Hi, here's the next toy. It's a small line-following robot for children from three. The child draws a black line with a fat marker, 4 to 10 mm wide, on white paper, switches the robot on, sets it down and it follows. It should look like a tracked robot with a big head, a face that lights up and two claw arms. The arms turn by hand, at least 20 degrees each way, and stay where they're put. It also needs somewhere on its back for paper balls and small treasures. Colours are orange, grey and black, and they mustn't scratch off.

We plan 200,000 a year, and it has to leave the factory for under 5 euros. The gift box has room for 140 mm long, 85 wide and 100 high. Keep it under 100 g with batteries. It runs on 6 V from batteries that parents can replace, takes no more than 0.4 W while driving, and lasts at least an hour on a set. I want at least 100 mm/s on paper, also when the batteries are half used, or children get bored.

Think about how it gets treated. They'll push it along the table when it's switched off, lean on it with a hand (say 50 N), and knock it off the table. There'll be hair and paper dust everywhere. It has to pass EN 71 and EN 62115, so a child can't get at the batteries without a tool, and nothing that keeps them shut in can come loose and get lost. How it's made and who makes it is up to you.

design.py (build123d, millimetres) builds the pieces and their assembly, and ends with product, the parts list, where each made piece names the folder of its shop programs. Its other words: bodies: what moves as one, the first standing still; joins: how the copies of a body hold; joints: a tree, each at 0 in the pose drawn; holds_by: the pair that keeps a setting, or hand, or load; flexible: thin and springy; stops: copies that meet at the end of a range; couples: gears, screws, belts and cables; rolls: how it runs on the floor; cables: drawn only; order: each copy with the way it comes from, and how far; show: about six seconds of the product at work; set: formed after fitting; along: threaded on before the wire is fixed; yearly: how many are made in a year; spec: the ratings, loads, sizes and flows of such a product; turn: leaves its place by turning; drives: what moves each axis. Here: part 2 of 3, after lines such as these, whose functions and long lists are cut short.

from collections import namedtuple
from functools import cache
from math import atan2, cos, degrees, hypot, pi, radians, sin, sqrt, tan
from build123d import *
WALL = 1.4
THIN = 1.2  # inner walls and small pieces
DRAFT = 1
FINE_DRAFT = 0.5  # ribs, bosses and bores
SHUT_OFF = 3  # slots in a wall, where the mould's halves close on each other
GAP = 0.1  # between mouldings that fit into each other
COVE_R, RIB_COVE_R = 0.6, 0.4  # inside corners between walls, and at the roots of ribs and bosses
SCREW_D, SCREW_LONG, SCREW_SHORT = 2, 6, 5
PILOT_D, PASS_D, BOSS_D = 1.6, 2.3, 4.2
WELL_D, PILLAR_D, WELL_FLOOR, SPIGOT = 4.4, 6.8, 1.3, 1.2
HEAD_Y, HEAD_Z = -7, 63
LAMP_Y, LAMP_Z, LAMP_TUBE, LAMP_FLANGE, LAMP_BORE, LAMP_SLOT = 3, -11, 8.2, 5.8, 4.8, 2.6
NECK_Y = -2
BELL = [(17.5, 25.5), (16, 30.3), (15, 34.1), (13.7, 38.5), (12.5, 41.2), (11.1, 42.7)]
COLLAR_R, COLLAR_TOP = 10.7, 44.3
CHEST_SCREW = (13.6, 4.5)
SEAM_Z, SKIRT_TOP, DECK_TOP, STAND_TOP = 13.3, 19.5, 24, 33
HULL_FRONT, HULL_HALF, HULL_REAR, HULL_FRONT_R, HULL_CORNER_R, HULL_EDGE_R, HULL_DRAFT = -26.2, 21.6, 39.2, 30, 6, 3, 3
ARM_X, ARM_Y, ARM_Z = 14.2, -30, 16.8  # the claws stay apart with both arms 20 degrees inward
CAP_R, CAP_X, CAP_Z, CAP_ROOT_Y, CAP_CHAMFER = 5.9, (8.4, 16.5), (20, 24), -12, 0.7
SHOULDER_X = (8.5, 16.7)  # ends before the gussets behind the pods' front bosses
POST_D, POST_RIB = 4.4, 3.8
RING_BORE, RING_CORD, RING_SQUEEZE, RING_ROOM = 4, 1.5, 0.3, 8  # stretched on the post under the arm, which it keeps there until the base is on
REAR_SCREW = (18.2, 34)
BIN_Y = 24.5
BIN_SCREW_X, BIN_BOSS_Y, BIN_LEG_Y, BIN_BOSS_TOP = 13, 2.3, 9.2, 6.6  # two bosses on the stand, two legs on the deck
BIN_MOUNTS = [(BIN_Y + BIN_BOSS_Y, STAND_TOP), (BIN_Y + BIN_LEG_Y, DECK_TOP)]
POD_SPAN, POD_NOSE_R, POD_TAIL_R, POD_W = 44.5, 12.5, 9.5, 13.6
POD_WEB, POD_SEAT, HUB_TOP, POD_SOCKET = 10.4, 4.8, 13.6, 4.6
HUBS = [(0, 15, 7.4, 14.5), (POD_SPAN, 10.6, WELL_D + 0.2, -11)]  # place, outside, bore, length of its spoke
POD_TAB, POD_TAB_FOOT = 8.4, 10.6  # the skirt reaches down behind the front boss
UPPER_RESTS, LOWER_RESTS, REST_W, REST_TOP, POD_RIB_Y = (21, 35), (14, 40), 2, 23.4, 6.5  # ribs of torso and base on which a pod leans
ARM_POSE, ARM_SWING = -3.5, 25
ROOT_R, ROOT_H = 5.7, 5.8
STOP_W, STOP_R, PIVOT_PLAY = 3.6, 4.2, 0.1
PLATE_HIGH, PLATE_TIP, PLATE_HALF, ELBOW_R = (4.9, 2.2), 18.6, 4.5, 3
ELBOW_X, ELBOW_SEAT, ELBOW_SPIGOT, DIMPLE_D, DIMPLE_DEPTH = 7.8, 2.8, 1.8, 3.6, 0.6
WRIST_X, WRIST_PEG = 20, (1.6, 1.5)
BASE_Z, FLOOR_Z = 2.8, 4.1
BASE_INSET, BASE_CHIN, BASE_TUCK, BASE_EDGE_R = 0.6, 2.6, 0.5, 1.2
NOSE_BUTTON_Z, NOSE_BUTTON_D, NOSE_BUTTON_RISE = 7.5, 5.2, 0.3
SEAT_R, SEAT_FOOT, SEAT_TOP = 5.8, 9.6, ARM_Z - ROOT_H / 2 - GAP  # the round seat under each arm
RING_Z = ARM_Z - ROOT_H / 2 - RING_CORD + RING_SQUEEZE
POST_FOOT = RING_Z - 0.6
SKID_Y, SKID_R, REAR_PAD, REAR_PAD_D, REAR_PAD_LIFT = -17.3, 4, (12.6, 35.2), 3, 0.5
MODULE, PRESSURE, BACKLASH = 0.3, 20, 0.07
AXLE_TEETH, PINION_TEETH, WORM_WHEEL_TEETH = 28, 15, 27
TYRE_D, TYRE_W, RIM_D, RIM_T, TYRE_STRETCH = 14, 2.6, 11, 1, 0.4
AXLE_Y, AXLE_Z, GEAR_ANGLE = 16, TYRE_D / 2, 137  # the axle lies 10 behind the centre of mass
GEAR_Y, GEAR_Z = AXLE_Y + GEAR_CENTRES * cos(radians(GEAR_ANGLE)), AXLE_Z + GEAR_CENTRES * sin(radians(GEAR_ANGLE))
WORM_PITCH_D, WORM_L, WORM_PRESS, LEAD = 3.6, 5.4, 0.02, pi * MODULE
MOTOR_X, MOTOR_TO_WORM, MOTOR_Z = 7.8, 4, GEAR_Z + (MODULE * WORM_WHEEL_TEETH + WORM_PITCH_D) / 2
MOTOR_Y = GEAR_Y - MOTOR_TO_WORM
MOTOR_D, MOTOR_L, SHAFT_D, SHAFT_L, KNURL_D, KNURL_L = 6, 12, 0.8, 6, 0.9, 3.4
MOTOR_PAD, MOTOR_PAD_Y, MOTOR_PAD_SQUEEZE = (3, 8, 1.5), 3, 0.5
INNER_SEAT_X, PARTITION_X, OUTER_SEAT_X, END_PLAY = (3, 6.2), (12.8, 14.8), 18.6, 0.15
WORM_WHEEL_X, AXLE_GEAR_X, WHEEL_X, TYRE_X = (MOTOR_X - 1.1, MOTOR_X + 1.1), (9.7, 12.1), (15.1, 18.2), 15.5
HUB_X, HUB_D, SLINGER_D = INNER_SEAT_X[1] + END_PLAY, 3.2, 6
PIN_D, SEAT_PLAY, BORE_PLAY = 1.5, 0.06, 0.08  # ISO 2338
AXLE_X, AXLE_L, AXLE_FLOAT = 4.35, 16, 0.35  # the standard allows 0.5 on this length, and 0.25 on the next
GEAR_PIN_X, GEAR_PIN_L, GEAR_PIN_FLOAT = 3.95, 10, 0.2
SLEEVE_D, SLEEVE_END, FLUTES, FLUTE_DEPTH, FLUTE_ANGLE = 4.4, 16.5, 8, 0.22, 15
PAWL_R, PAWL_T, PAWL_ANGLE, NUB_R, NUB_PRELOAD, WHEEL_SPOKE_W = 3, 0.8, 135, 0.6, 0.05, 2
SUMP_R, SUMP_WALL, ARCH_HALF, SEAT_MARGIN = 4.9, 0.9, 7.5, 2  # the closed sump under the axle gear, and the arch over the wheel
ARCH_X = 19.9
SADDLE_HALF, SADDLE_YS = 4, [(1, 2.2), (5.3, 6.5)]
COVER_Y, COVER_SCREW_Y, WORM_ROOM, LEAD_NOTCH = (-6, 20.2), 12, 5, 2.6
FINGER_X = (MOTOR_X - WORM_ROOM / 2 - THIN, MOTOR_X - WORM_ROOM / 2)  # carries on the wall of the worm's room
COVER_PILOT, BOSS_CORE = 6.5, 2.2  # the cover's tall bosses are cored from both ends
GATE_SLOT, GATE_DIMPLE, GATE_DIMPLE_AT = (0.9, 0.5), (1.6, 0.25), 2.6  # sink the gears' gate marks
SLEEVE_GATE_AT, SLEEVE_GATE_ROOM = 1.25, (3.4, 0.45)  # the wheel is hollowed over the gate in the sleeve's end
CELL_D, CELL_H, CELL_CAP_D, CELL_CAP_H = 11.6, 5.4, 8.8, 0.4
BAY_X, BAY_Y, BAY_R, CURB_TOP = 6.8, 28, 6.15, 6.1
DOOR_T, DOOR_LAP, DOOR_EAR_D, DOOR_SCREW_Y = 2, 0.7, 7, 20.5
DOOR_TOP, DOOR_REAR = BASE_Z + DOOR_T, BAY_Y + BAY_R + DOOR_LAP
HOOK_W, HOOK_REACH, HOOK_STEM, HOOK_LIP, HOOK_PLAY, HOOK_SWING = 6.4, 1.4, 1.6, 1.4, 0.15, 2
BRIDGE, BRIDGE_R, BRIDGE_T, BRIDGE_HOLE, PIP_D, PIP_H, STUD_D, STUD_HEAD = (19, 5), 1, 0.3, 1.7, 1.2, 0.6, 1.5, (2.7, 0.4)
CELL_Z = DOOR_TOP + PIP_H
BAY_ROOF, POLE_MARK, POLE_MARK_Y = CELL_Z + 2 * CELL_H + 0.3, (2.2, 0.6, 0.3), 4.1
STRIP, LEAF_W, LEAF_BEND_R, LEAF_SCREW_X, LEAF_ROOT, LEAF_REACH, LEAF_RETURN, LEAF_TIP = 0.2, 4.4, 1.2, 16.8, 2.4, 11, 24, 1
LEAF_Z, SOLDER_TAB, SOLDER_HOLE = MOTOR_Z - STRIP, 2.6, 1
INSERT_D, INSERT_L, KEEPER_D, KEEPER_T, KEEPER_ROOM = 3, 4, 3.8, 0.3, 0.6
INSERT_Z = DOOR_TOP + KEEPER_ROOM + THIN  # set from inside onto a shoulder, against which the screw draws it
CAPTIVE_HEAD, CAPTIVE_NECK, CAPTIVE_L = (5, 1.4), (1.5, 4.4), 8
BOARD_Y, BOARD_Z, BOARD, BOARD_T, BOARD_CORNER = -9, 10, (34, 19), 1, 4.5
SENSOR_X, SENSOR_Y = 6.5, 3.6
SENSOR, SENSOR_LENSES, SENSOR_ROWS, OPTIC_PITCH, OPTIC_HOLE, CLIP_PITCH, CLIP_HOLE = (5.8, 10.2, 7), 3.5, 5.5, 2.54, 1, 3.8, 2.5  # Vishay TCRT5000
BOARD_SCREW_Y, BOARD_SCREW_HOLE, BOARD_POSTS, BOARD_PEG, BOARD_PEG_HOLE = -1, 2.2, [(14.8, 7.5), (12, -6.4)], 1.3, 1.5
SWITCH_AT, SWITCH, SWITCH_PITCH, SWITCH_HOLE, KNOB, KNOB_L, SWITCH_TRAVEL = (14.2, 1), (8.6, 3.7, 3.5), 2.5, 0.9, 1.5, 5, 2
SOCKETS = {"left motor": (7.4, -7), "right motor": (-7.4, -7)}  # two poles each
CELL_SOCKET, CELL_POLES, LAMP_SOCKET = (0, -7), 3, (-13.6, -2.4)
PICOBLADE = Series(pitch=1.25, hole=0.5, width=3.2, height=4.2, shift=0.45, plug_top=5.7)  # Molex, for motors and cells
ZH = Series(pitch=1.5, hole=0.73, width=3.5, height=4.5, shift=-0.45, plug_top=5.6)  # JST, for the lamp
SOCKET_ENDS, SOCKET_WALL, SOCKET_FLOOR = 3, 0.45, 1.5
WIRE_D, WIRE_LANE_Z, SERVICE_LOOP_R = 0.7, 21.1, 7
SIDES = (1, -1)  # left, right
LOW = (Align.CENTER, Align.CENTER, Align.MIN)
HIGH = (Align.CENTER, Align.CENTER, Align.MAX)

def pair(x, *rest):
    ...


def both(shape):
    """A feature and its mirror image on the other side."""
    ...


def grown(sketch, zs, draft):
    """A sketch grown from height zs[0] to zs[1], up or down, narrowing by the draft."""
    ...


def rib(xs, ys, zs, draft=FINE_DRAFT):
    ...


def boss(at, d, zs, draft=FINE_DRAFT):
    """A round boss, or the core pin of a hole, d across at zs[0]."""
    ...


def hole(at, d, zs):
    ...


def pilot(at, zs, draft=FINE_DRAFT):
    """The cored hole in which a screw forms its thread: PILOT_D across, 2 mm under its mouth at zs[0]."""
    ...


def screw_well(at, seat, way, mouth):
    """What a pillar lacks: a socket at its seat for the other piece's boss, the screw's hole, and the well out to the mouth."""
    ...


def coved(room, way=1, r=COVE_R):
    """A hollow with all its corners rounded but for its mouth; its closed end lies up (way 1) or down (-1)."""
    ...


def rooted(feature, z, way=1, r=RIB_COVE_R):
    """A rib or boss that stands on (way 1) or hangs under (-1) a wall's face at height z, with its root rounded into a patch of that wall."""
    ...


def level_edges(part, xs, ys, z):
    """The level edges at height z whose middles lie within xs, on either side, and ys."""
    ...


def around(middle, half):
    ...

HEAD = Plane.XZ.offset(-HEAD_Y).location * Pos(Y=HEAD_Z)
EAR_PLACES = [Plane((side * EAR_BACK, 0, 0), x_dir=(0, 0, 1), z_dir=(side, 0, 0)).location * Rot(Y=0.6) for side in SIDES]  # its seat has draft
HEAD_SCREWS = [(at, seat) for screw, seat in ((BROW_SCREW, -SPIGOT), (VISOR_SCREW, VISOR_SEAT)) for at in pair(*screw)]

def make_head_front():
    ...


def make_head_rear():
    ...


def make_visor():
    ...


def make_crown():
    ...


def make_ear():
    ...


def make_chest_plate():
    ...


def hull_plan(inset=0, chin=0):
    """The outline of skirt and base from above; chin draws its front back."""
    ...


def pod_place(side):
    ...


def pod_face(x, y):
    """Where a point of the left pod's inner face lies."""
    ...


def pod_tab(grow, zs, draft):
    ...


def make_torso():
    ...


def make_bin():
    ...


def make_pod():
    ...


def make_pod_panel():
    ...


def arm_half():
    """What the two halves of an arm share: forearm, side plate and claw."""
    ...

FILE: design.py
def pivot_core(ys=(-ROOT_H / 2 - 1, ROOT_H / 2 + 1)):
    """The bore of the arm's root, and the notch whose flanks meet the stop rib."""
    middle = (ys[1] - ys[0]) / 2 * tan(radians(FINE_DRAFT))
    flank = Vector(-ROOT_R - 1, STOP_W / 2 + middle).rotate(Axis.Z, -ARM_SWING)
    apex = (STOP_W / 2 + middle) / sin(radians(ARM_SWING))
    with BuildSketch() as notch:
        Polygon((apex, 0), (flank.X, flank.Y), (-2 * ROOT_R, 0), (flank.X, -flank.Y), align=None)
        Circle(STOP_R - 0.3, mode=Mode.SUBTRACT)
        Rectangle(4 * ROOT_R, 4 * ROOT_R, align=(Align.MAX, Align.CENTER), mode=Mode.INTERSECT)
    bore = boss((0, 0), POST_D + PIVOT_PLAY + 2 * middle, ys)
    return [Rot(X=-90) * core for core in (bore, grown(notch.sketch, ys, FINE_DRAFT))]


def elbow_tongue(grow, depth):
    """Ties the root to the screw's boss across the seam."""
    with BuildSketch() as plan:
        with Locations((ELBOW_X - 2, 0)):
            SlotCenterToCenter(4, BOSS_D - 0.2 + 2 * grow)
    return grown(plan.sketch, (0, depth), 2)


@cache
def make_outer_arm():
    """It carries the whole root, a closed ring round the post."""
    with BuildPart() as root:
        Cylinder(ROOT_R, ROOT_H + 1, rotation=(90, 0, 0))
        add(Part() + [rib((-7, 7), (-ROOT_H / 2, ROOT_H / 2), (0, way * (ROOT_R + 1))) for way in SIDES], mode=Mode.INTERSECT)
    with BuildPart() as half:
        add([arm_half(), root.part, rib((ROOT_R / 2, ELBOW_X), (GAP - ROOT_H / 2, ROOT_H / 2 - GAP), (0, PLATE_HALF - 0.5))])
        add([elbow_tongue(0, -ELBOW_SPIGOT), boss((WRIST_X, 0), WRIST_PEG[0], (0, -WRIST_PEG[1]), 2)])
        add(pivot_core(), mode=Mode.SUBTRACT)
        add(pilot((ELBOW_X, 0), (-ELBOW_SPIGOT, SCREW_SHORT - ELBOW_SEAT + 0.6)), mode=Mode.SUBTRACT)
        add(boss((ELBOW_X, 0), DIMPLE_D, (PLATE_HALF, PLATE_HALF - DIMPLE_DEPTH), 30), mode=Mode.SUBTRACT)
    return half.part


@cache
def make_inner_arm():
    with BuildPart() as half:
        add(arm_half())
        Cylinder(ROOT_R + GAP, 2 * ROOT_H, rotation=(90, 0, 0), mode=Mode.SUBTRACT)
        add([elbow_tongue(GAP / 2, ELBOW_SPIGOT), boss((WRIST_X, 0), WRIST_PEG[0] + GAP, (0, WRIST_PEG[1] + 0.3), 2)], mode=Mode.SUBTRACT)
        add([hole((ELBOW_X, 0), PASS_D, (0, ELBOW_SEAT)), hole((ELBOW_X, 0), WELL_D - 0.2, (ELBOW_SEAT, ROOT_R))], mode=Mode.SUBTRACT)
    return half.part


# ======================================================================== base
@cache
def tub_body(inset=0):
    """The base as a solid tub, thinner by inset."""
    with BuildPart() as tub:
        loft([Pos(Z=BASE_Z + min(inset, FLOOR_Z - BASE_Z)) * hull_plan(BASE_INSET + BASE_TUCK + inset, BASE_CHIN), Pos(Z=SEAM_Z) * hull_plan(BASE_INSET + inset)], ruled=True)
        fillet(tub.faces().sort_by(Axis.Z)[0].edges(), max(BASE_EDGE_R - inset, COVE_R))
    return tub.part


def cell_bay(grow=0):
    """The two pockets of the cells, open below, thicker by grow."""
    return both(Pos(BAY_X, BAY_Y) * Rot(Z=90) * boss((0, 0), 2 * (BAY_R + grow), (DOOR_TOP - 0.5, BAY_ROOF + grow), DRAFT))


def pole_marks():
    """Sunk in each pocket's end: the pole that goes in first."""
    long, wide, deep = POLE_MARK
    with BuildSketch() as marks:
        with Locations([(x, BAY_Y + way * POLE_MARK_Y) for x, _ in pair(BAY_X, 0) for way in SIDES]):
            Rectangle(long, wide)
        with Locations([(BAY_X, BAY_Y + way * POLE_MARK_Y) for way in SIDES]):
            Rectangle(wide, long)
    return grown(marks.sketch, (BAY_ROOF, BAY_ROOF + deep), 0)


def leaf_windows():
    """A slot in each pocket's end lets a contact's leaf in."""
    xs = (LEAF_SCREW_X - LEAF_REACH - LEAF_TIP - 1, LEAF_SCREW_X - LEAF_ROOT)
    return both(rib(xs, (BAY_Y - LEAF_W / 2 - GAP, BAY_Y + LEAF_W / 2 + GAP), (BAY_ROOF - 0.8, BAY_ROOF + 3), -SHUT_OFF))


def door_plan(grow=0):
    with BuildSketch() as plan:
        with Locations((0, BAY_Y)):
            SlotCenterToCenter(2 * BAY_X, 2 * (BAY_R + DOOR_LAP + grow))
        with Locations((0, DOOR_SCREW_Y + 2)):
            SlotCenterToCenter(4, DOOR_EAR_D + 2 * grow, rotation=90)
    return plan.sketch


def hook_rooms():
    """Behind the cells: the room in which the door's hook swings, open below, and the slot over the ledge that it lies on, open above."""
    half, ledge, zs = HOOK_W / 2 + 2 * GAP, DOOR_REAR + 2 * GAP, (DOOR_TOP, DOOR_TOP + HOOK_PLAY + HOOK_LIP + 0.8)
    swing = rib(around(0, half + GAP), (DOOR_REAR - HOOK_STEM - HOOK_SWING, ledge), zs, SHUT_OFF)
    return [swing, rib(around(0, half), (ledge - GAP, ledge + HOOK_REACH + GAP), zs, -SHUT_OFF)]


PIN_TOP = (PIN_D + SEAT_PLAY) / 2
PIN_STEP_Y, ARCH_Z = (AXLE_Y + GEAR_Y) / 2, GEAR_Z + PIN_TOP  # base and cover meet round the wheel at the gear pin's top
PIN_SLOTS = [(AXLE_Y, AXLE_Z, AXLE_X, AXLE_L, AXLE_FLOAT), (GEAR_Y, GEAR_Z, GEAR_PIN_X, GEAR_PIN_L, GEAR_PIN_FLOAT)]
MOTOR_PAD_AT, MOTOR_PAD_Z = (MOTOR_X, MOTOR_PAD_Y), MOTOR_Z + MOTOR_D / 2 + MOTOR_PAD[2] - MOTOR_PAD_SQUEEZE
COVER_SCREWS = [(0, COVER_SCREW_Y), *pair(LEAF_SCREW_X, BAY_Y)]


def trough(xs, y, z, r, draft=FINE_DRAFT):
    """A U-shaped seat along X, open upward."""
    wide = r + TYRE_D * tan(radians(draft))
    with BuildPart() as seat:
        with BuildSketch(Plane.YZ.offset(xs[0])):
            with BuildLine():
                ThreePointArc((y - r, z), (y, z - r), (y + r, z))
                Polyline((y + r, z), (y + wide, z + TYRE_D), (y - wide, z + TYRE_D), (y - r, z))
            make_face()
        extrude(amount=xs[1] - xs[0], dir=(1, 0, 0))
    return seat.part


def along_y(x, z, d, ys):
    return Solid.make_cylinder(d / 2, ys[1] - ys[0], Plane((x, ys[0], z), x_dir=(0, 0, -1), z_dir=(0, 1, 0)))


def skids(inset=0):
    """The front skid, a hollow blister that slides on the paper."""
    r = (SKID_R**2 + BASE_Z**2) / (2 * BASE_Z)
    with BuildPart() as blister:
        with Locations((0, SKID_Y, r)):
            Sphere(r - inset)
        split(bisect_by=Plane.XY.offset(BASE_Z + 0.2 + 1.2 * inset), keep=Keep.BOTTOM)
    return blister.part


def nose_button():
    """The low round boss in the middle of the base's nose."""
    slope = (BASE_CHIN + BASE_TUCK) / (SEAM_Z - BASE_Z)
    r = (NOSE_BUTTON_D**2 / 4 + NOSE_BUTTON_RISE**2) / (2 * NOSE_BUTTON_RISE)
    with BuildPart() as button:
        with Locations((0, 0, NOSE_BUTTON_RISE - r)):
            Sphere(r)
        split(bisect_by=Plane.XY.offset(-0.5))
    return Plane((0, HULL_FRONT + BASE_INSET + slope * (SEAM_Z - NOSE_BUTTON_Z), NOSE_BUTTON_Z), z_dir=(0, -1, -slope)) * button.part


def lower_rest(x):
    """A rib on the base's side, just clear of the pod's lower rim."""
    rim = pod_face(x, THIN - POD_NOSE_R + x * (POD_NOSE_R - POD_TAIL_R) / POD_SPAN)
    return rib((HULL_HALF - 2, rim.X - GAP), around(rim.Y, REST_W / 2), (SEAM_Z, max(rim.Z - 2, BASE_Z + 0.4)))


def seat_plan(inset=0):
    with BuildSketch() as plan:
        with Locations((ARM_X, ARM_Y)):
            Circle(SEAT_R - inset)
        with Locations((SHOULDER_X[0] + inset, ARM_Y)):
            Rectangle(SHOULDER_X[1] - SHOULDER_X[0] - 2 * inset, CAP_ROOT_Y - ARM_Y, align=Align.MIN)
    return plan.sketch


@cache
def shoulder():
    """The arm's lower seat, a channel that runs back into the tub's wall, and the block that fills the skirt under the cap."""
    pivot, screw_seat = (ARM_X, ARM_Y), POST_FOOT - WELL_FLOOR
    with BuildPart() as block:
        add([grown(seat_plan(), (SEAM_Z, SEAT_FOOT), DRAFT), grown(seat_plan(), (SEAM_Z, SEAT_TOP), 0)])
        add(rib(SHOULDER_X, (ARM_Y + 3.8, CAP_ROOT_Y), (SEAT_TOP, CAP_Z[0] - GAP), DRAFT))
        add(boss(pivot, 2 * ROOT_R + 0.8, (SEAT_TOP, CAP_Z[0]), -FINE_DRAFT), mode=Mode.SUBTRACT)
        stop = rib(around(ARM_X, STOP_W / 2), (ARM_Y + STOP_R, ARM_Y + ROOT_R + 2), (SEAT_TOP, ARM_Z + ROOT_H / 2 - 2 * GAP))
        add(stop.chamfer(0.4, None, stop.faces().sort_by(Axis.Z)[-1].edges()))
        add([tub_body(WALL - GAP), grown(hull_plan(BASE_INSET + WALL - GAP), (SEAM_Z, CAP_Z[0] + 1), -DRAFT)], mode=Mode.SUBTRACT)
        add(grown(seat_plan(WALL), (SEAT_FOOT, screw_seat), DRAFT), mode=Mode.SUBTRACT)
        add([boss(pivot, RING_ROOM, (RING_Z, SEAT_TOP), -DRAFT), boss(pivot, POST_D - GAP, (POST_FOOT, RING_Z), -4), hole(pivot, PASS_D, (screw_seat, POST_FOOT))], mode=Mode.SUBTRACT)
    return block.part


@cache
def wheel_well():
    """The room inside the left wheel's arch, from its top down through the floor."""
    well = rib((PARTITION_X[1], 32), around(AXLE_Y, ARCH_HALF), (ARCH_Z, BASE_Z))
    return well.fillet(COVE_R, [edge for edge in well.edges() if edge.bounding_box().size.Z > GAP])


def wheel_slots():
    return both(wheel_well() & rib((0, OUTER_SEAT_X - GAP / 2), (0, 30), (FLOOR_Z, 0)))


@cache
def make_base():
    floor, door_screw, board_screw = FLOOR_Z - 0.3, (0, DOOR_SCREW_Y), (0, BOARD_Y + BOARD_SCREW_Y)
    sump_x, axle_top = (AXLE_GEAR_X[0] - 0.5, PARTITION_X[0] - GAP), AXLE_Z + PIN_TOP
    with BuildPart() as room:  # the tub's hollow, less most of what stands in it
        add(tub_body(WALL))
        add(both(rib((PARTITION_X[0], 30), around(AXLE_Y, ARCH_HALF + THIN), (ARCH_Z, floor), -FINE_DRAFT)), mode=Mode.SUBTRACT)
        fillet([edge for edge in room.edges(Select.NEW) if edge.center().Z < ARCH_Z - GAP], RIB_COVE_R)
        add(both(wheel_well() & tub_body(WALL)))
        add(rooted(grown(door_plan(WALL), (floor, CURB_TOP), DRAFT), FLOOR_Z), mode=Mode.SUBTRACT)
        add(both(boss(REAR_SCREW, PILLAR_D, (SEAM_Z, floor), -DRAFT)), mode=Mode.SUBTRACT)
        add(boss(door_screw, INSERT_D + 3.4, (INSERT_Z + INSERT_L, floor), -FINE_DRAFT), mode=Mode.SUBTRACT)
        for ys, top in (((GEAR_Y - SEAT_MARGIN, PIN_STEP_Y), ARCH_Z), ((GEAR_Y, DOOR_SCREW_Y), axle_top)):
            add(both(rooted(rib(INNER_SEAT_X, ys, (top, floor), -FINE_DRAFT), FLOOR_Z)), mode=Mode.SUBTRACT)
        add(both(rib((OUTER_SEAT_X, 30), around(AXLE_Y, SEAT_MARGIN), (axle_top, floor), -FINE_DRAFT)), mode=Mode.SUBTRACT)
    with BuildPart() as base:
        add([tub_body(), skids(), nose_button(), *both(boss(REAR_PAD, REAR_PAD_D, (BASE_Z + 0.2, REAR_PAD_LIFT), 15))])
        add(both(trough((sump_x[0] - SUMP_WALL, PARTITION_X[1] - GAP), AXLE_Y, AXLE_Z, SUMP_R + SUMP_WALL) & rib((0, 30), (0, 30), (0, floor), 0)))
        add([rest for x in LOWER_RESTS for rest in both(lower_rest(x))])
        add([room.part, skids(THIN)], mode=Mode.SUBTRACT)
        add(both(shoulder()))
        add(both(pod_tab(2 * GAP, (POD_TAB_FOOT - 2 * GAP, SEAM_Z), -SHUT_OFF)), mode=Mode.SUBTRACT)
        add(both(boss(REAR_SCREW, PILLAR_D - 0.4, (SEAM_Z, SEAM_Z + SPIGOT))))
        add([cut for at in pair(*REAR_SCREW) for cut in screw_well(at, SEAM_Z, -1, BASE_Z - 1)], mode=Mode.SUBTRACT)

        add(cell_bay(THIN))
        add(both(rib((BAY_X + BAY_R, LEAF_SCREW_X - 1), around(BAY_Y, THIN), (BAY_ROOF - 1, floor), -FINE_DRAFT)))  # ties the contact's boss to its pocket
        add(both(rib(around(REAR_SCREW[0] - 1, THIN), (AXLE_Y + ARCH_HALF + 0.5, REAR_SCREW[1] - WELL_D / 2 - 0.6), (ARCH_Z - 0.3, floor), -FINE_DRAFT)))  # and to arch and pillar
        for at, top in zip(COVER_SCREWS, (MOTOR_Z, LEAF_Z, LEAF_Z)):
            add(boss(at, BOSS_D - GAP if top == MOTOR_Z else 2 * LEAF_ROOT, (top, floor), -FINE_DRAFT))
            add([pilot(at, (top, top - COVER_PILOT)), boss(at, BOSS_CORE, (BASE_Z, top - COVER_PILOT - THIN), DRAFT)], mode=Mode.SUBTRACT)
        add([*cell_bay(), pole_marks(), *leaf_windows(), *hook_rooms(), grown(door_plan(2 * GAP + 0.02), (BASE_Z, DOOR_TOP), DRAFT)], mode=Mode.SUBTRACT)
        add([hole((0, BAY_Y), STUD_HEAD[0] + 1, (DOOR_TOP, CELL_Z)), hole(door_screw, KEEPER_D + 0.4, (DOOR_TOP, DOOR_TOP + KEEPER_ROOM))], mode=Mode.SUBTRACT)
        add([hole(door_screw, PASS_D, (DOOR_TOP, INSERT_Z)), boss(door_screw, INSERT_D - 0.07, (INSERT_Z, INSERT_Z + INSERT_L), -FINE_DRAFT)], mode=Mode.SUBTRACT)

        add(both(trough(sump_x, AXLE_Y, AXLE_Z, SUMP_R)), mode=Mode.SUBTRACT)
        add(both(trough((PARTITION_X[0] - 1, PARTITION_X[1] + 1), AXLE_Y, AXLE_Z, SLEEVE_D / 2 + 2 * GAP)), mode=Mode.SUBTRACT)
        for y, z, x, length, play in PIN_SLOTS:
            add(both(trough((0, 30), y, z, PIN_TOP) & rib((x - play, x + length + play), around(y, 2), (z - 1, MOTOR_Z), -FINE_DRAFT)), mode=Mode.SUBTRACT)
        add(wheel_slots(), mode=Mode.SUBTRACT)
        for ys in SADDLE_YS:
            saddle = rooted(rib(around(MOTOR_X, SADDLE_HALF), ys, (MOTOR_Z - 1.4, floor), -FINE_DRAFT), FLOOR_Z)
            add(both(saddle - along_y(MOTOR_X, MOTOR_Z, MOTOR_D, (-5, 20))))

        add([post for x, y in BOARD_POSTS for post in both(rooted(boss((x, BOARD_Y + y), 2.4, (BOARD_Z, floor), -DRAFT), FLOOR_Z))])
        add(boss((BOARD_POSTS[0][0], BOARD_Y + BOARD_POSTS[0][1]), BOARD_PEG, (BOARD_Z, BOARD_Z + 1.6), 5))  # clocks the board
        add(rooted(boss(board_screw, BOSS_D, (BOARD_Z, floor), -FINE_DRAFT), FLOOR_Z))
        add(pilot(board_screw, (BOARD_Z, floor + 0.4)), mode=Mode.SUBTRACT)
        with BuildSketch(Plane.XY.offset(BASE_Z)):
            with Locations(pair(SENSOR_X, BOARD_Y + SENSOR_Y)):
                RectangleRounded(SENSOR[0] + 0.7, SENSOR[1] + 0.7, 0.4)
            with Locations((SWITCH_AT[0], BOARD_Y + SWITCH_AT[1])):
                RectangleRounded(KNOB + 1, KNOB + SWITCH_TRAVEL + 1.2, 0.4)
        extrude(amount=FLOOR_Z - BASE_Z, mode=Mode.SUBTRACT)
    return base.part

@cache
def make_gear_cover():
    """Holds the motors down through foam pads, shuts the pins into their seats and the wheels into their arches, and clamps the contacts."""
    motor_ys, worm_ys = (MOTOR_Y - MOTOR_L - GAP, MOTOR_Y + GAP), (MOTOR_Y, GEAR_Y + WORM_L / 2 + 0.5)
    housing_r, arch_ys, foot = MOTOR_D / 2 + GAP + THIN, around(AXLE_Y, ARCH_HALF + THIN), ARCH_Z + 0.02

    def pad_pockets(grow, top):
        return both(rib(*(around(c, size / 2 + grow) for c, size in zip(MOTOR_PAD_AT, MOTOR_PAD)), (top, MOTOR_Z), -DRAFT))

    with BuildPart() as cover:
        add(both(along_y(MOTOR_X, MOTOR_Z, 2 * housing_r, (COVER_Y[0], motor_ys[1] + THIN))))
        add(pad_pockets(2 * GAP + THIN, MOTOR_PAD_Z + THIN))
        add(both(along_y(MOTOR_X, MOTOR_Z, WORM_ROOM + 2 * THIN, (MOTOR_Y, worm_ys[1] + THIN))))
        add(rib((-30, 30), COVER_Y, (MOTOR_Z, MOTOR_Z + 6), DRAFT), mode=Mode.INTERSECT)
        with BuildSketch(Plane.XY.offset(MOTOR_Z)):
            with Locations((0, sum(COVER_Y) / 2)):
                Rectangle(2 * PARTITION_X[0] + 1, COVER_Y[1] - COVER_Y[0])
            with Locations(pair((PARTITION_X[0] + ARCH_X) / 2, AXLE_Y)):
                Rectangle(ARCH_X - PARTITION_X[0], arch_ys[1] - arch_ys[0])
            with Locations(pair(LEAF_SCREW_X, BAY_Y)):
                RectangleRounded(2 * LEAF_ROOT, 2 * (BAY_Y - arch_ys[1] + 0.5), 0.4)
            with Locations(pair(BAY_X, BAY_Y)):
                Circle(BAY_R + THIN + 0.2, mode=Mode.SUBTRACT)
        extrude(amount=THIN)
        add([*both(along_y(MOTOR_X, MOTOR_Z, MOTOR_D + 2 * GAP, motor_ys)), *both(along_y(MOTOR_X, MOTOR_Z, WORM_ROOM, worm_ys))], mode=Mode.SUBTRACT)
        add([coved(pocket, r=RIB_COVE_R) for pocket in pad_pockets(2 * GAP, MOTOR_PAD_Z)], mode=Mode.SUBTRACT)
        add(both(rib(around(MOTOR_X, LEAD_NOTCH / 2), (COVER_Y[0] - 1, motor_ys[0] + 1), (MOTOR_Z, MOTOR_Z + LEAD_NOTCH), SHUT_OFF)), mode=Mode.SUBTRACT)

        arch = rib((PARTITION_X[0], ARCH_X), arch_ys, (MOTOR_Z, foot)) - coved(rib((PARTITION_X[1], OUTER_SEAT_X + GAP), around(AXLE_Y, ARCH_HALF), (MOTOR_Z, foot), -FINE_DRAFT))
        add(both(arch - boss((BAY_X, BAY_Y), 2 * (BAY_R + THIN + 0.2), (MOTOR_Z, foot), -FINE_DRAFT)))
        tongue = rib((PARTITION_X[0] + GAP, PARTITION_X[1] - GAP), around(AXLE_Y, SLEEVE_D / 2 + GAP), (foot, AXLE_Z + 1.2))  # closes the partition over the sleeve
        add(both(tongue - Solid.make_cylinder(SLEEVE_D / 2 + 2 * GAP, 30, Plane.YZ.shift_origin((0, AXLE_Y, AXLE_Z)))))
        add(both(rib((OUTER_SEAT_X + 2 * GAP, ARCH_X - GAP), around(AXLE_Y, SEAT_MARGIN), (foot, AXLE_Z + PIN_TOP + 0.02))))
        add(both(rib(FINGER_X, (GEAR_Y - SEAT_MARGIN, AXLE_Y + SEAT_MARGIN), (MOTOR_Z, foot))))
        add(both(rib((FINGER_X[0] + GAP / 2, FINGER_X[1] - GAP / 2), (PIN_STEP_Y + 0.4, AXLE_Y + SEAT_MARGIN - GAP), (foot, AXLE_Z + PIN_TOP + 0.02))))
        fillet(level_edges(cover, around(MOTOR_X, housing_r), (motor_ys[0], worm_ys[1] + 2 * THIN), MOTOR_Z + THIN), COVE_R)
        fillet(level_edges(cover, around(PARTITION_X[0], GAP), around(AXLE_Y, ARCH_HALF / 2), MOTOR_Z), COVE_R)
        fingers = level_edges(cover, around(sum(FINGER_X) / 2, THIN / 2 + GAP), (GEAR_Y - SEAT_MARGIN - GAP, AXLE_Y + SEAT_MARGIN + GAP), MOTOR_Z)
        fillet(fingers, RIB_COVE_R)
        over_axle = rib((sum(FINGER_X) / 2, INNER_SEAT_X[1] - GAP), around(AXLE_Y, THIN / 2), (MOTOR_Z, AXLE_Z + PIN_TOP + 0.02))  # holds a short axle down wherever it floats
        add(both(rooted(over_axle, MOTOR_Z, -1)))
        add(boss(COVER_SCREWS[0], PILLAR_D - 0.4, (MOTOR_Z, MOTOR_Z - SPIGOT)))
        add(screw_well(COVER_SCREWS[0], MOTOR_Z, 1, MOTOR_Z + 3)[0], mode=Mode.SUBTRACT)
        add([hole(at, PASS_D + 0.2, (MOTOR_Z, MOTOR_Z + THIN)) for at in COVER_SCREWS], mode=Mode.SUBTRACT)
    return cover.part


@cache
def make_door(staked=True):
    """Origin under the base's middle, on the door's outer face. A stud is heat-staked over the contact in its recess."""
    (head_d, head_h), lip = STUD_HEAD, DOOR_T + HOOK_PLAY
    with BuildPart() as door:
        extrude(door_plan(), amount=DOOR_T)
        with BuildSketch(Plane.YZ):
            stem, top, tip = DOOR_REAR - HOOK_STEM, lip + HOOK_LIP, DOOR_REAR + HOOK_REACH
            Polygon((stem, DOOR_T), (DOOR_REAR, DOOR_T), (DOOR_REAR, lip), (tip - 0.6, lip), (tip, lip + 0.3), (tip, top), (stem, top), align=None)
        extrude(amount=HOOK_W / 2, both=True)
        with BuildSketch(Plane.XY.offset(DOOR_T)):
            with Locations((0, BAY_Y)):
                RectangleRounded(BRIDGE[0] + 2 * GAP, BRIDGE[1] + 2 * GAP, BRIDGE_R)
                Circle(STUD_D / 2, mode=Mode.SUBTRACT)
        extrude(amount=-BRIDGE_T, mode=Mode.SUBTRACT)
        with Locations((0, BAY_Y, DOOR_T)):
            Cylinder(*((head_d / 2, head_h) if staked else (STUD_D / 2, head_h * (head_d / STUD_D) ** 2)), align=LOW)
        add(hole((0, DOOR_SCREW_Y), PASS_D, (0, DOOR_T)), mode=Mode.SUBTRACT)
    return door.part


# ======================================================================== drive
def spur(teeth, turn=0):
    """The outline of an involute gear with a tooth on +X, or turned by so many pitches."""
    pitch_r = MODULE * teeth / 2
    base_r, root_r, tip_r = pitch_r * cos(radians(PRESSURE)), pitch_r - 1.25 * MODULE, pitch_r + MODULE

    def half_angle(r):
        roll = sqrt(max(r / base_r, 1) ** 2 - 1)
        return (pi * MODULE / 2 - BACKLASH / 2) / (2 * pitch_r) + tan(radians(PRESSURE)) - radians(PRESSURE) - roll + atan2(roll, 1)

    def point(tooth, side, r):
        angle = 2 * pi * (tooth + turn) / teeth + side * half_angle(r)
        return r * cos(angle), r * sin(angle)

    start_r = max(base_r, root_r + 0.08)
    flank = (start_r, (start_r + tip_r) / 2, tip_r)
    edges = []
    for k in range(teeth):
        edges += [Edge.make_three_point_arc(*(point(k, side, r) for r in flank)) for side in SIDES]
        corners = [point(k, 1, start_r), point(k, 1, root_r), point(k + 1, -1, root_r), point(k + 1, -1, start_r)]
        edges += [Edge.make_line(point(k, -1, tip_r), point(k, 1, tip_r)), *(Edge.make_line(a, b) for a, b in zip(corners, corners[1:]))]
    return Face(Wire(edges))


def pin_bore(zs):
    """The running fit on a pin, with a lead-in at each end."""
    d = PIN_D + BORE_PLAY
    return [hole((0, 0), d, zs), boss((0, 0), d + 0.5, (zs[0], zs[0] + 0.25), 45), boss((0, 0), d + 0.5, (zs[1], zs[1] - 0.25), 45)]


def from_hub(*xs):
    """Places across the robot as heights above the inner end of a gear's hub."""
    return tuple(x - HUB_X for x in xs)


@cache
def make_axle_gear():
    """Hub, gear, dust slinger and the fluted sleeve that passes through the partition; origin on the hub's inner end."""
    inner, outer, slinger, flutes, end = from_hub(*AXLE_GEAR_X, PARTITION_X[0] - 0.4, PARTITION_X[1], SLEEVE_END)
    root_r, spread = SLEEVE_D / 2 - FLUTE_DEPTH, 0.5 / tan(radians(FLUTE_ANGLE))
    with BuildPart() as gear:
        extrude(Pos(Z=inner) * spur(AXLE_TEETH), amount=outer - inner, dir=(0, 0, 1))
        add([boss((0, 0), HUB_D, (inner, 0)), hole((0, 0), SLINGER_D, (outer, slinger)), hole((0, 0), SLEEVE_D, (slinger, end))])
        chamfer(gear.faces().sort_by(Axis.Z)[-1].edges(), 0.25)
        with BuildSketch(Plane.XY.offset(flutes)):
            with PolarLocations(root_r, FLUTES):
                Polygon((0, 0), (0.5, -spread), (0.5, spread), align=None)
        extrude(amount=end - flutes, dir=(0, 0, 1), mode=Mode.SUBTRACT)
        add([*pin_bore((0, end)), rib((0, SLEEVE_D), around(0, GATE_SLOT[0] / 2), (end - GATE_SLOT[1], end), -SHUT_OFF)], mode=Mode.SUBTRACT)
    return gear.part


@cache
def make_wheel():
    """Rim, two spokes that ride on the sleeve, two pawls, and a hub that runs on the axle; origin on its inner face."""
    shoulder, sleeve, width, end = (x - WHEEL_X[0] for x in (TYRE_X, SLEEVE_END, WHEEL_X[1], OUTER_SEAT_X - END_PLAY))
    room_d, hub = SLEEVE_GATE_ROOM[0], sleeve + SLEEVE_GATE_ROOM[1]
    nub_at = SLEEVE_D / 2 - FLUTE_DEPTH + NUB_R / cos(radians(FLUTE_ANGLE)) - NUB_PRELOAD
    with BuildPart() as wheel:
        add([hole((0, 0), RIM_D + 0.9, (0, shoulder)), hole((0, 0), RIM_D, (shoulder, width))])
        chamfer(wheel.faces().sort_by(Axis.Z)[-1].edges(), 0.2)
        add(hole((0, 0), RIM_D - 2 * RIM_T, (0, width)), mode=Mode.SUBTRACT)
        with BuildSketch():
            Rectangle(RIM_D - RIM_T, WHEEL_SPOKE_W)
            SlotArc(Edge.make_circle(PAWL_R, start_angle=-PAWL_ANGLE, end_angle=PAWL_ANGLE), PAWL_T)
        extrude(amount=width, dir=(0, 0, 1))
        add([hole((0, 0), SLEEVE_D + GAP, (0, sleeve)), hole((0, 0), room_d, (sleeve, hub))], mode=Mode.SUBTRACT)
        add(hole((0, 0), HUB_D, (hub, end)))
        with PolarLocations(nub_at, 2, -PAWL_ANGLE, 2 * PAWL_ANGLE, endpoint=True):
            Cylinder(NUB_R, sleeve, align=LOW)
        add(pin_bore((hub, end)), mode=Mode.SUBTRACT)
    return wheel.part


@cache
def make_tyre():
    with BuildPart() as tyre:
        with BuildSketch():
            Circle(TYRE_D / 2)
            Circle((RIM_D - TYRE_STRETCH) / 2, mode=Mode.SUBTRACT)
        extrude(amount=TYRE_W)
        fillet(tyre.edges().filter_by(GeomType.CIRCLE).group_by(SortBy.RADIUS)[-1], 0.5)
    return tyre.part


@cache
def make_compound_gear():
    """Hub, worm wheel, pinion and thrust boss; origin on the hub's inner end."""
    inner, step, outer, end = from_hub(*WORM_WHEEL_X, AXLE_GEAR_X[1] + 0.3, PARTITION_X[0] - END_PLAY)
    with BuildPart() as gear:
        extrude(Pos(Z=inner) * spur(WORM_WHEEL_TEETH), amount=step - inner, dir=(0, 0, 1))
        extrude(Pos(Z=step) * spur(PINION_TEETH), amount=outer - step, dir=(0, 0, 1))
        add([hole((0, 0), HUB_D, (0, inner)), hole((0, 0), HUB_D, (outer, end))])
        add([*pin_bore((0, end)), boss((GATE_DIMPLE_AT, 0), GATE_DIMPLE[0], (inner, inner + GATE_DIMPLE[1]), 30)], mode=Mode.SUBTRACT)
    return gear.part


@cache
def make_worm():
    """Single start, right hand; origin in its middle, where the crest lies on -X. Its blind bore stops on the shaft's end."""
    pitch_r, slope = WORM_PITCH_D / 2, tan(radians(PRESSURE))
    root_r, tip_r, space = pitch_r - 1.25 * MODULE, pitch_r + MODULE, LEAD / 4 + BACKLASH / 2
    with BuildPart() as groove:
        with BuildSketch(Plane.XZ):
            Polygon(*((r, side * (space + (r - pitch_r) * slope)) for side, r in ((-1, root_r), (-1, tip_r + 0.05), (1, tip_r + 0.05), (1, root_r))), align=None)
        with BuildLine():
            Helix(LEAD, LEAD, pitch_r)
        sweep(is_frenet=True)
    with BuildPart() as worm:
        Cylinder(tip_r, WORM_L, rotation=(0, 0, 37))
        chamfer(worm.edges().filter_by(GeomType.CIRCLE), 0.6)
        for turn in range(-3, 3):
            add(Pos(Z=turn * LEAD) * groove.part, mode=Mode.SUBTRACT)
        add([hole((0, 0), SHAFT_D - WORM_PRESS, (-WORM_L / 2, SHAFT_L - MOTOR_TO_WORM)), boss((0, 0), SHAFT_D + 0.4, (-WORM_L / 2, 0.22 - WORM_L / 2), 45)], mode=Mode.SUBTRACT)
    return worm.part


# ======================================================================== electrics
LEAF_ANGLE = degrees(atan2(LEAF_Z - CELL_Z - 2 * CELL_H, LEAF_REACH - LEAF_ROOT))
LEAF_ARM = (LEAF_REACH - LEAF_ROOT) / cos(radians(LEAF_ANGLE))
SOLDER_EYE = (-LEAF_ROOT - LEAF_BEND_R - STRIP / 2, STRIP + LEAF_BEND_R + SOLDER_TAB - 1)  # (X, Z)


@cache
def make_contact():
    """A leaf that presses on a stack of cells, with an upright tab for its lead; origin under its screw."""
    r = LEAF_BEND_R + STRIP / 2
    with BuildLine() as middle:
        tab = PolarLine((-LEAF_ROOT - r, STRIP / 2 + r + SOLDER_TAB), SOLDER_TAB, -90)
        heel = JernArc(tab @ 1, tab % 1, r, 90)
        foot = PolarLine(heel @ 1, 2 * LEAF_ROOT, 0)
        root = JernArc(foot @ 1, foot % 1, r, -LEAF_ANGLE)
        arm = PolarLine(root @ 1, LEAF_ARM, -LEAF_ANGLE)
        crest = JernArc(arm @ 1, arm % 1, r, LEAF_RETURN)
        PolarLine(crest @ 1, LEAF_TIP, LEAF_RETURN - LEAF_ANGLE)
    with BuildPart() as contact:
        with BuildSketch(Plane.XY.offset(STRIP / 2 + r + SOLDER_TAB)):
            with Locations((-LEAF_ROOT - r, 0)):
                Rectangle(STRIP, LEAF_W)
        sweep(path=Plane.XZ * middle.wire())
        Cylinder(PASS_D / 2, 1, mode=Mode.SUBTRACT)
        with Locations((SOLDER_EYE[0], 0, SOLDER_EYE[1])):
            Cylinder(SOLDER_HOLE / 2, 1, rotation=(0, 90, 0), mode=Mode.SUBTRACT)
    return contact.part


@cache
def make_door_contact():
    """Joins the two stacks of cells, with a pip under each."""
    with BuildPart() as bridge:
        with BuildSketch():
            RectangleRounded(*BRIDGE, BRIDGE_R)
            Circle(BRIDGE_HOLE / 2, mode=Mode.SUBTRACT)
        extrude(amount=BRIDGE_T)
        add(both(boss((BAY_X, 0), PIP_D + 2 * PIP_H, (BRIDGE_T, BRIDGE_T + PIP_H), 45)))
        add(both(boss((BAY_X, 0), PIP_D + 2 * PIP_H, (0, PIP_H), 45)), mode=Mode.SUBTRACT)
    return bridge.part


OPTICS = {"receiver": pair(SENSOR_X, SENSOR_Y + SENSOR_ROWS / 2), "emitter": pair(SENSOR_X, SENSOR_Y - SENSOR_ROWS / 2)}


@cache
def make_board():
    rows = [
        ([*OPTICS["receiver"], *OPTICS["emitter"]], 0, OPTIC_PITCH, 2, OPTIC_HOLE),
        (pair(SENSOR_X, SENSOR_Y), 0, CLIP_PITCH, 2, CLIP_HOLE),
        ([SWITCH_AT], 90, SWITCH_PITCH, 3, SWITCH_HOLE),
        (SOCKETS.values(), 0, PICOBLADE.pitch, 2, PICOBLADE.hole),
        ([CELL_SOCKET], 0, PICOBLADE.pitch, CELL_POLES, PICOBLADE.hole),
        ([LAMP_SOCKET], 0, ZH.pitch, 2, ZH.hole),
        ([(0, BOARD_SCREW_Y)], 0, 0, 1, BOARD_SCREW_HOLE),
        (BOARD_POSTS[:1], 0, 0, 1, BOARD_PEG_HOLE),
    ]
    with BuildPart() as board:
        with BuildSketch() as outline:
            Rectangle(*BOARD)
            chamfer(outline.vertices().group_by(Axis.Y)[0], BOARD_CORNER)
            for places, turn, pitch, count, d in rows:
                with Locations([Pos(at) * Rot(Z=turn) for at in places]):
                    with GridLocations(pitch, 0, count, 1):
                        Circle(d / 2, mode=Mode.SUBTRACT)
        extrude(amount=BOARD_T)
    return board.part


# ======================================================================== bought parts
def make_screw(length, head=(3.8, 1.66), point=1.6, neck=None):
    """A cross-recessed pan head screw; its head bears on z = 0. A captive one has a plain neck (diameter, length) behind its thread."""
    with BuildPart() as screw:
        with BuildSketch(Plane.XZ):
            r, (head_r, high) = SCREW_D / 2, (head[0] / 2, head[1])
            shank = [(r, -neck[1]), (neck[0] / 2, -neck[1]), (neck[0] / 2, 0)] if neck else [(r, 0)]
            Polygon((0, -length), (r - point / 2, -length), (r, point - length), *shank, (head_r, 0), (head_r, 0.55 * high), (0.68 * head_r, high), (0, high), align=None)
        revolve(axis=Axis.Z)
        with BuildSketch(Plane.XY.offset(high)):
            Rectangle(2.1, 0.5)
            Rectangle(0.5, 2.1)
        extrude(amount=-1, mode=Mode.SUBTRACT)
    return screw.part


def make_ring(outside, bore, height):
    """It hangs under z = 0."""
    with BuildPart() as ring_part:
        with BuildSketch():
            Circle(outside / 2)
            Circle(bore / 2, mode=Mode.SUBTRACT)
        extrude(amount=-height)
    return ring_part.part


def ridges(count, d, zs):
    """The ridges that knurling raises along a shaft, to a diameter d."""
    with BuildPart() as raised:
        with BuildSketch(Plane.XY.offset(zs[0])):
            with PolarLocations(d / 2, count):
                Polygon((0, 0), (-d / 6, d / 10), (-d / 6, -d / 10), align=None)
        extrude(amount=zs[1] - zs[0])
    return raised.part


def make_pin(length):
    with BuildPart() as pin:
        Cylinder(PIN_D / 2, length, align=LOW)
        chamfer(pin.edges().filter_by(GeomType.CIRCLE), 0.15)
    return pin.part


def make_friction_ring():
    with BuildPart() as o_ring:
        Torus((RING_BORE + RING_CORD) / 2, RING_CORD / 2)
    return o_ring.part


def make_motor():
    """The front face lies on z = 0."""
    with BuildPart() as case:
        Cylinder(MOTOR_D / 2, MOTOR_L, align=HIGH)
        chamfer(case.edges().filter_by(GeomType.CIRCLE), 0.25)
        Cylinder(SHAFT_D / 2 + 0.02, MOTOR_L - 2, align=HIGH, mode=Mode.SUBTRACT)
    return case.part


def make_motor_shaft():
    with BuildPart() as shaft:
        with Locations((0, 0, SHAFT_L)):
            Cylinder(SHAFT_D / 2, SHAFT_L + MOTOR_L - 2.05, align=HIGH)
        chamfer(shaft.faces().sort_by(Axis.Z)[-1].edges(), 0.1)
        add(ridges(8, KNURL_D, (SHAFT_L - 0.4 - KNURL_L, SHAFT_L - 0.4)))
    return shaft.part


def make_motor_pad():
    """Its adhesive face lies on z = 0."""
    with BuildPart() as pad:
        Box(*MOTOR_PAD, align=HIGH)
    return pad.part


def make_cell():
    """The plus face lies on z = 0."""
    with BuildPart() as cell:
        Cylinder(CELL_D / 2, CELL_H - CELL_CAP_H, align=LOW)
        fillet(cell.edges().filter_by(GeomType.CIRCLE), 0.4)
        Cylinder(CELL_CAP_D / 2, CELL_H, align=LOW)
    return cell.part


def make_lamp(d, height, leads):
    """A leaded LED, with its flange on z = 0."""
    with BuildPart() as lamp:
        Cylinder(d / 2, height, align=LOW)
        fillet(lamp.faces().sort_by(Axis.Z)[-1].edges(), d / 2 - 0.15)
        Cylinder(d / 2 + 0.4, 1, align=LOW)
        with GridLocations(OPTIC_PITCH, 0, 2, 1):
            Box(0.5, 0.5, leads, align=HIGH)
    return lamp.part


def make_line_sensor():
    """Infrared emitter and filtered phototransistor in one black housing; it stands on z = 0, with its pins and two clips below. The clips' barbs are left off."""
    with BuildPart() as sensor:
        Box(*SENSOR[:2], SENSOR[2] - 0.7, align=LOW)
        with GridLocations(0, SENSOR_LENSES, 1, 2):
            Cylinder(1.45, SENSOR[2], align=LOW)
        fillet(sensor.edges().group_by(Axis.Z)[-1], 0.65)
        with GridLocations(OPTIC_PITCH, SENSOR_ROWS, 2, 2):
            Box(0.5, 0.5, BOARD_T + 1, align=HIGH)
        with GridLocations(CLIP_PITCH + 0.8, 0, 2, 1):
            Box(0.8, 1.5, BOARD_T + 1.2, align=HIGH)
    return sensor.part


def make_switch():
    """Stands on z = 0, with its pins below."""
    with BuildPart() as switch:
        Box(*SWITCH, align=LOW)
        with Locations((0, 0, 1.5)):
            Box(3 + SWITCH_TRAVEL, 2.5, 1.5, align=LOW, mode=Mode.SUBTRACT)
            Box(KNOB + SWITCH_TRAVEL + 0.2, KNOB + 0.2, 3, align=LOW, mode=Mode.SUBTRACT)
        with GridLocations(SWITCH_PITCH, 0, 3, 1):
            Box(0.6, 0.4, BOARD_T + 1, align=HIGH)
    return switch.part


def make_switch_slider():
    with BuildPart() as slider:
        with Locations((0, 0, 1.55)):
            Box(3, 2.4, 1.4, align=LOW)
            Box(KNOB, KNOB, SWITCH[2] + KNOB_L - 1.55, align=LOW)
    return slider.part


def make_socket(series, poles):
    """Origin on the board, in the middle of its row of pins."""
    length = (poles - 1) * series.pitch + SOCKET_ENDS
    with BuildPart() as socket:
        with Locations((0, series.shift, 0)):
            Box(length, series.width, series.height, align=LOW)
        with Locations((0, series.shift, SOCKET_FLOOR)):
            Box(length - 0.95, series.width - 2 * SOCKET_WALL, series.height, align=LOW, mode=Mode.SUBTRACT)
            Box(1, series.width, series.height, align=(Align.CENTER, Align.MIN, Align.MIN), mode=Mode.SUBTRACT)  # key way
        with GridLocations(series.pitch, 0, poles, 1):
            Box(0.6 * series.hole, 0.6 * series.hole, BOARD_T + 1, align=HIGH)
    return socket.part


def make_plug(series, poles):
    length, width, height = (poles - 1) * series.pitch + SOCKET_ENDS, series.width - 2 * SOCKET_WALL, series.plug_top - SOCKET_FLOOR
    with BuildPart() as plug:
        with Locations((0, series.shift, SOCKET_FLOOR)):
            Box(length - 0.91, width + 0.04, height, align=LOW)
            Box(0.9, series.width / 2 - GAP, height, align=(Align.CENTER, Align.MIN, Align.MIN))  # key
        with Locations((0, series.shift, series.plug_top)):
            Box(length, width, 0.8, align=HIGH)
    return plug.part


# ======================================================================== places
UPSIDE_DOWN = Rot(Y=180)
ON_BOARD = Pos(0, BOARD_Y, BOARD_Z + BOARD_T)
UNDER_BOARD = Pos(0, BOARD_Y, BOARD_Z)
SWITCH_PLACE = UNDER_BOARD * Pos(SWITCH_AT) * Rot(Z=90) * UPSIDE_DOWN


def arm_place(side, half):
    """half: 1 for the outer half, -1 for the inner."""
    return Pos(side * ARM_X, ARM_Y, ARM_Z) * Rot(Z=ARM_POSE) * Plane((0, 0, 0), x_dir=(0, -1, 0), z_dir=(side * half, 0, 0)).location


def shaft_place(side, x, y, z):
    """On a wheel's or gear's axis: X from the wheel toward the compound gear, Z outward."""
    return Plane((side * x, y, z), x_dir=(0, GEAR_Y - AXLE_Y, GEAR_Z - AXLE_Z), z_dir=(side, 0, 0)).location


def motor_place(side, y=MOTOR_Y):
    return Plane((side * MOTOR_X, y, MOTOR_Z), x_dir=(0, 0, 1), z_dir=(0, 1, 0)).location


def leaf_place(side):
    return Pos(side * LEAF_SCREW_X, BAY_Y, LEAF_Z) * Rot(Z=90 + 90 * side)


def cell_place(side, level):
    """The left stack has its plus pole up, the right one its minus pole."""
    return Pos(side * BAY_X, BAY_Y, CELL_Z + (level + 0.5 + side / 2) * CELL_H) * Rot(Y=90 + 90 * side)


UP, DOWN, AHEAD, ASTERN = [0, 0, 1], [0, 0, -1], [0, -1, 0], [0, 1, 0]
HANDS = [("left", 1, 1), ("right", -1, 2)]  # name, side, number of the copy


def copies(name, count):
    return [f"{name}-{n}" for n in range(1, count + 1)]


def put(names, way=None, travel=15):
    return {"put": names, "from": list(way), "travel": travel} if way else {"put": names}


def wire(colour, socket, series, pole, *way):
    """A stranded lead that rises from a plug, pole half pitches off its middle, and follows (point, direction) pairs."""
    x, y = socket
    start = (x + pole * series.pitch / 2, BOARD_Y + y + series.shift, BOARD_Z + BOARD_T + series.plug_top), UP
    return {"d": WIRE_D, "finish": f"{colour} plastic", "through": [["frame", list(at), list(heading)] for at, heading in (start, *way)]}


def motor_wire(hand, side, pole, colour):
    x, z = side * MOTOR_X + pole * PICOBLADE.pitch / 2, MOTOR_Z + 0.9
    return wire(colour, SOCKETS[f"{hand} motor"], PICOBLADE, pole, ((x, -12, 20.2), ASTERN), ((x, COVER_Y[0] - 1, z + 0.2), (0, 1, -0.2)), ((x, MOTOR_Y - MOTOR_L, z), ASTERN))


def cell_wire(side, colour):
    """Down the channel between the motors' housings, and outward to the eye of a contact's solder tab."""
    lane = [((side * PICOBLADE.pitch, y, WIRE_LANE_Z), ASTERN) for y in (-11.5, COVER_Y[1])]
    across = [((side * x, BAY_Y, z), (side, 0, 0)) for x, z in ((BAY_X + 2, WIRE_LANE_Z), (LEAF_SCREW_X - SOLDER_EYE[0], LEAF_Z + SOLDER_EYE[1]))]
    return wire(colour, CELL_SOCKET, PICOBLADE, 2 * side, *lane, *across)


def lamp_wire(pole, colour):
    """Two spare turns inside the chest, 80 mm of lead, let the top stand beside the base while the plug goes in; then up the neck and through the slot of the lamp's tube."""
    x, lead_y, r = pole * 0.5, HEAD_Y - LAMP_Z + 3.6, SERVICE_LOOP_R - pole * 0.5
    loop = [((-r * cos(k * pi / 2), NECK_Y + r * sin(k * pi / 2), 26 + k), (sin(k * pi / 2), cos(k * pi / 2), 0.1)) for k in range(8)]
    way = ((x - 4.5, NECK_Y - 2.5, 36), (0, 1, 1)), ((x, NECK_Y, COLLAR_TOP), UP), ((x, 1, 53), (0, 0.6, 1)), ((x, lead_y, HEAD_Z - 2), UP)
    return wire(colour, LAMP_SOCKET, ZH, pole, *loop, *way, ((pole * (OPTIC_PITCH / 2 - 0.3), lead_y, HEAD_Z + LAMP_Y), UP))


if __name__ == "__main__":
    long_screw, short_screw, sensor = make_screw(SCREW_LONG), make_screw(SCREW_SHORT), make_line_sensor()
    axle, gear_pin = make_pin(AXLE_L), make_pin(GEAR_PIN_L)
    cell, socket, plug, o_ring = make_cell(), make_socket(PICOBLADE, 2), make_plug(PICOBLADE, 2), make_friction_ring()
    motor, shaft, motor_pad = make_motor(), make_motor_shaft(), make_motor_pad()
    assembly = Compound(children=[
        Location() * make_base(),  # Base-1
        Location() * make_gear_cover(),  # Gear cover-1
        Pos(Z=BASE_Z) * make_door(),  # Battery door-1
        Location() * make_torso(),  # Torso-1
        Location() * make_chest_plate(),  # Chest plate-1
        Pos(0, BIN_Y, STAND_TOP) * make_bin(),  # Back bin-1
        HEAD * make_head_front(),  # Head front-1
        HEAD * make_head_rear(),  # Head rear-1
        HEAD * make_visor(),  # Visor-1
        HEAD * make_crown(),  # Crown-1
        *[HEAD * place * make_ear() for place in EAR_PLACES],  # Ear
        *[pod_place(side) * make_pod() for side in SIDES],  # Pod
        *[pod_place(side) * Pos(Z=POD_WEB + THIN) * make_pod_panel() for side in SIDES],  # Pod panel
        *[arm_place(side, 1) * make_outer_arm() for side in SIDES],  # Outer arm half
        *[arm_place(side, -1) * make_inner_arm() for side in SIDES],  # Inner arm half
        *[shaft_place(side, WHEEL_X[0], AXLE_Y, AXLE_Z) * make_wheel() for side in SIDES],  # Wheel
        *[shaft_place(side, HUB_X, AXLE_Y, AXLE_Z) * make_axle_gear() for side in SIDES],  # Axle gear
        *[shaft_place(side, TYRE_X, AXLE_Y, AXLE_Z) * make_tyre() for side in SIDES],  # Tyre
        *[shaft_place(side, HUB_X, GEAR_Y, GEAR_Z) * make_compound_gear() for side in SIDES],  # Compound gear
        *[motor_place(side, GEAR_Y) * make_worm() for side in SIDES],  # Worm
        *[shaft_place(side, AXLE_X, AXLE_Y, AXLE_Z) * axle for side in SIDES],  # Axle
        *[shaft_place(side, GEAR_PIN_X, GEAR_Y, GEAR_Z) * gear_pin for side in SIDES],  # Gear pin
        *[motor_place(side) * motor for side in SIDES],  # Motor
        *[motor_place(side) * shaft for side in SIDES],  # Motor shaft
        *[Pos(x, y, MOTOR_PAD_Z) * motor_pad for x, y in pair(*MOTOR_PAD_AT)],  # Motor pad
        *[leaf_place(side) * make_contact() for side in SIDES],  # Cell contact
        Pos(0, BAY_Y, DOOR_TOP - BRIDGE_T) * make_door_contact(),  # Door contact-1
        *[cell_place(side, level) * cell for side in SIDES for level in range(2)],  # Cell
        UNDER_BOARD * make_board(),  # Board-1
        *[UNDER_BOARD * Pos(at) * UPSIDE_DOWN * sensor for at in pair(SENSOR_X, SENSOR_Y)],  # Line sensor
        SWITCH_PLACE * make_switch(),  # Power switch-1
        SWITCH_PLACE * Pos(X=-SWITCH_TRAVEL / 2) * make_switch_slider(),  # Switch slider-1
        *[ON_BOARD * Pos(at) * socket for at in SOCKETS.values()],  # Socket
        *[ON_BOARD * Pos(at) * plug for at in SOCKETS.values()],  # Plug
        ON_BOARD * Pos(CELL_SOCKET) * make_socket(PICOBLADE, CELL_POLES),  # Cell socket-1
        ON_BOARD * Pos(CELL_SOCKET) * make_plug(PICOBLADE, CELL_POLES),  # Cell plug-1
        ON_BOARD * Pos(LAMP_SOCKET) * make_socket(ZH, 2),  # Lamp socket-1
        ON_BOARD * Pos(LAMP_SOCKET) * make_plug(ZH, 2),  # Lamp plug-1
        HEAD * Pos(0, LAMP_Y, LAMP_Z) * make_lamp(5, 8.6, 4),  # Head LED-1
        *[Pos(x, y, RING_Z + (RING_CORD - RING_SQUEEZE) / 2) * o_ring for x, y in pair(ARM_X, ARM_Y)],  # Friction ring
        *[arm_place(side, -1) * Pos(ELBOW_X, 0, ELBOW_SEAT) * short_screw for side in SIDES],  # Arm screw
        ON_BOARD * Pos(0, BOARD_SCREW_Y) * short_screw,  # Board screw-1
        *[Pos(x, y, MOTOR_Z + THIN) * long_screw for x, y in COVER_SCREWS],  # Cover screw
        *[Pos(x, y, POST_FOOT - WELL_FLOOR) * UPSIDE_DOWN * long_screw for x, y in pair(ARM_X, ARM_Y)],  # Shoulder screw
        *[Pos(x, y, SEAM_Z - WELL_FLOOR) * UPSIDE_DOWN * long_screw for x, y in pair(*REAR_SCREW)],  # Base screw
        *[Pos(x, y, BELL[0][1]) * UPSIDE_DOWN * long_screw for x, y in pair(*CHEST_SCREW)],  # Chest screw
        *[Pos(x, y, z - WALL) * UPSIDE_DOWN * long_screw for mount in BIN_MOUNTS for x, y, z in pair(BIN_SCREW_X, *mount)],  # Bin screw
        *[pod_place(side) * Pos(x, 0, POD_SEAT + WELL_FLOOR) * long_screw for side in SIDES for x, *_ in HUBS],  # Pod screw
        *[HEAD * Pos(*at, seat - WELL_FLOOR) * UPSIDE_DOWN * long_screw for at, seat in HEAD_SCREWS],  # Head screw
        Pos(0, DOOR_SCREW_Y, BASE_Z) * UPSIDE_DOWN * make_screw(CAPTIVE_L, CAPTIVE_HEAD, 0.24, CAPTIVE_NECK),  # Door screw-1
        Pos(0, DOOR_SCREW_Y, DOOR_TOP) * UPSIDE_DOWN * make_ring(KEEPER_D, CAPTIVE_NECK[0], KEEPER_T),  # Screw keeper-1
        Pos(0, DOOR_SCREW_Y, INSERT_Z + INSERT_L) * make_ring(INSERT_D, SCREW_D, INSERT_L),  # Door insert-1
    ])

ORANGE, GREY, DARK = "#ff7a0a plastic", "#6b6e73 plastic", "#34353a plastic"
MOTOR = "coreless DC motor 6 x 12, 6 V 25 mA 9000 rpm, knurled shaft"
SLIDE_SWITCH = "slide switch SS12D00G5, 1P2T 0.3 A 30 V"
HEADERS = [*copies("Socket", 2), "Cell socket-1", "Lamp socket-1"]
PLUGS = [*copies("Plug", 2), "Cell plug-1", "Lamp plug-1"]
LONG_SCREWS = ("Cover screw", "Shoulder screw", "Base screw", "Chest screw", "Bin screw", "Pod screw", "Head screw")

product = {
    "name": "RoboBuddy line-following toy robot",
    "yearly": 200000,
    "pieces": {
        "Base": {"folder": "base", "material": "ABS", "finish": DARK},
        "Gear cover": {"folder": "gear_cover", "material": "ABS", "finish": DARK},
        "Battery door": {"folder": "battery_door", "material": "ABS", "finish": DARK, "set": True},
        "Torso": {"folder": "torso", "material": "ABS", "finish": ORANGE},
        "Chest plate": {"folder": "chest_plate", "material": "ABS", "finish": "#4a4b50 plastic"},
        "Back bin": {"folder": "back_bin", "material": "ABS", "finish": DARK},
        "Head front": {"folder": "head_front", "material": "ABS", "finish": ORANGE},
        "Head rear": {"folder": "head_rear", "material": "ABS", "finish": ORANGE},
        "Visor": {"folder": "visor", "material": "ABS", "finish": "#3c1f22 translucent plastic"},  # the clear grade, MABS
        "Crown": {"folder": "crown", "material": "ABS", "finish": "black plastic"},
        "Ear": {"folder": "ear", "material": "ABS", "finish": GREY},
        "Pod": {"folder": "pod", "material": "ABS", "finish": GREY},
        "Pod panel": {"folder": "pod_panel", "material": "ABS", "finish": ORANGE},
        "Outer arm half": {"folder": "outer_arm_half", "material": "ABS", "finish": GREY},
        "Inner arm half": {"folder": "inner_arm_half", "material": "ABS", "finish": GREY},
        "Wheel": {"folder": "wheel", "material": "acetal (POM)", "finish": "white plastic"},
        "Axle gear": {"folder": "axle_gear", "material": "acetal (POM)", "finish": "white plastic"},
        "Tyre": {"folder": "tyre", "material": "rubber NBR", "finish": "black rubber"},
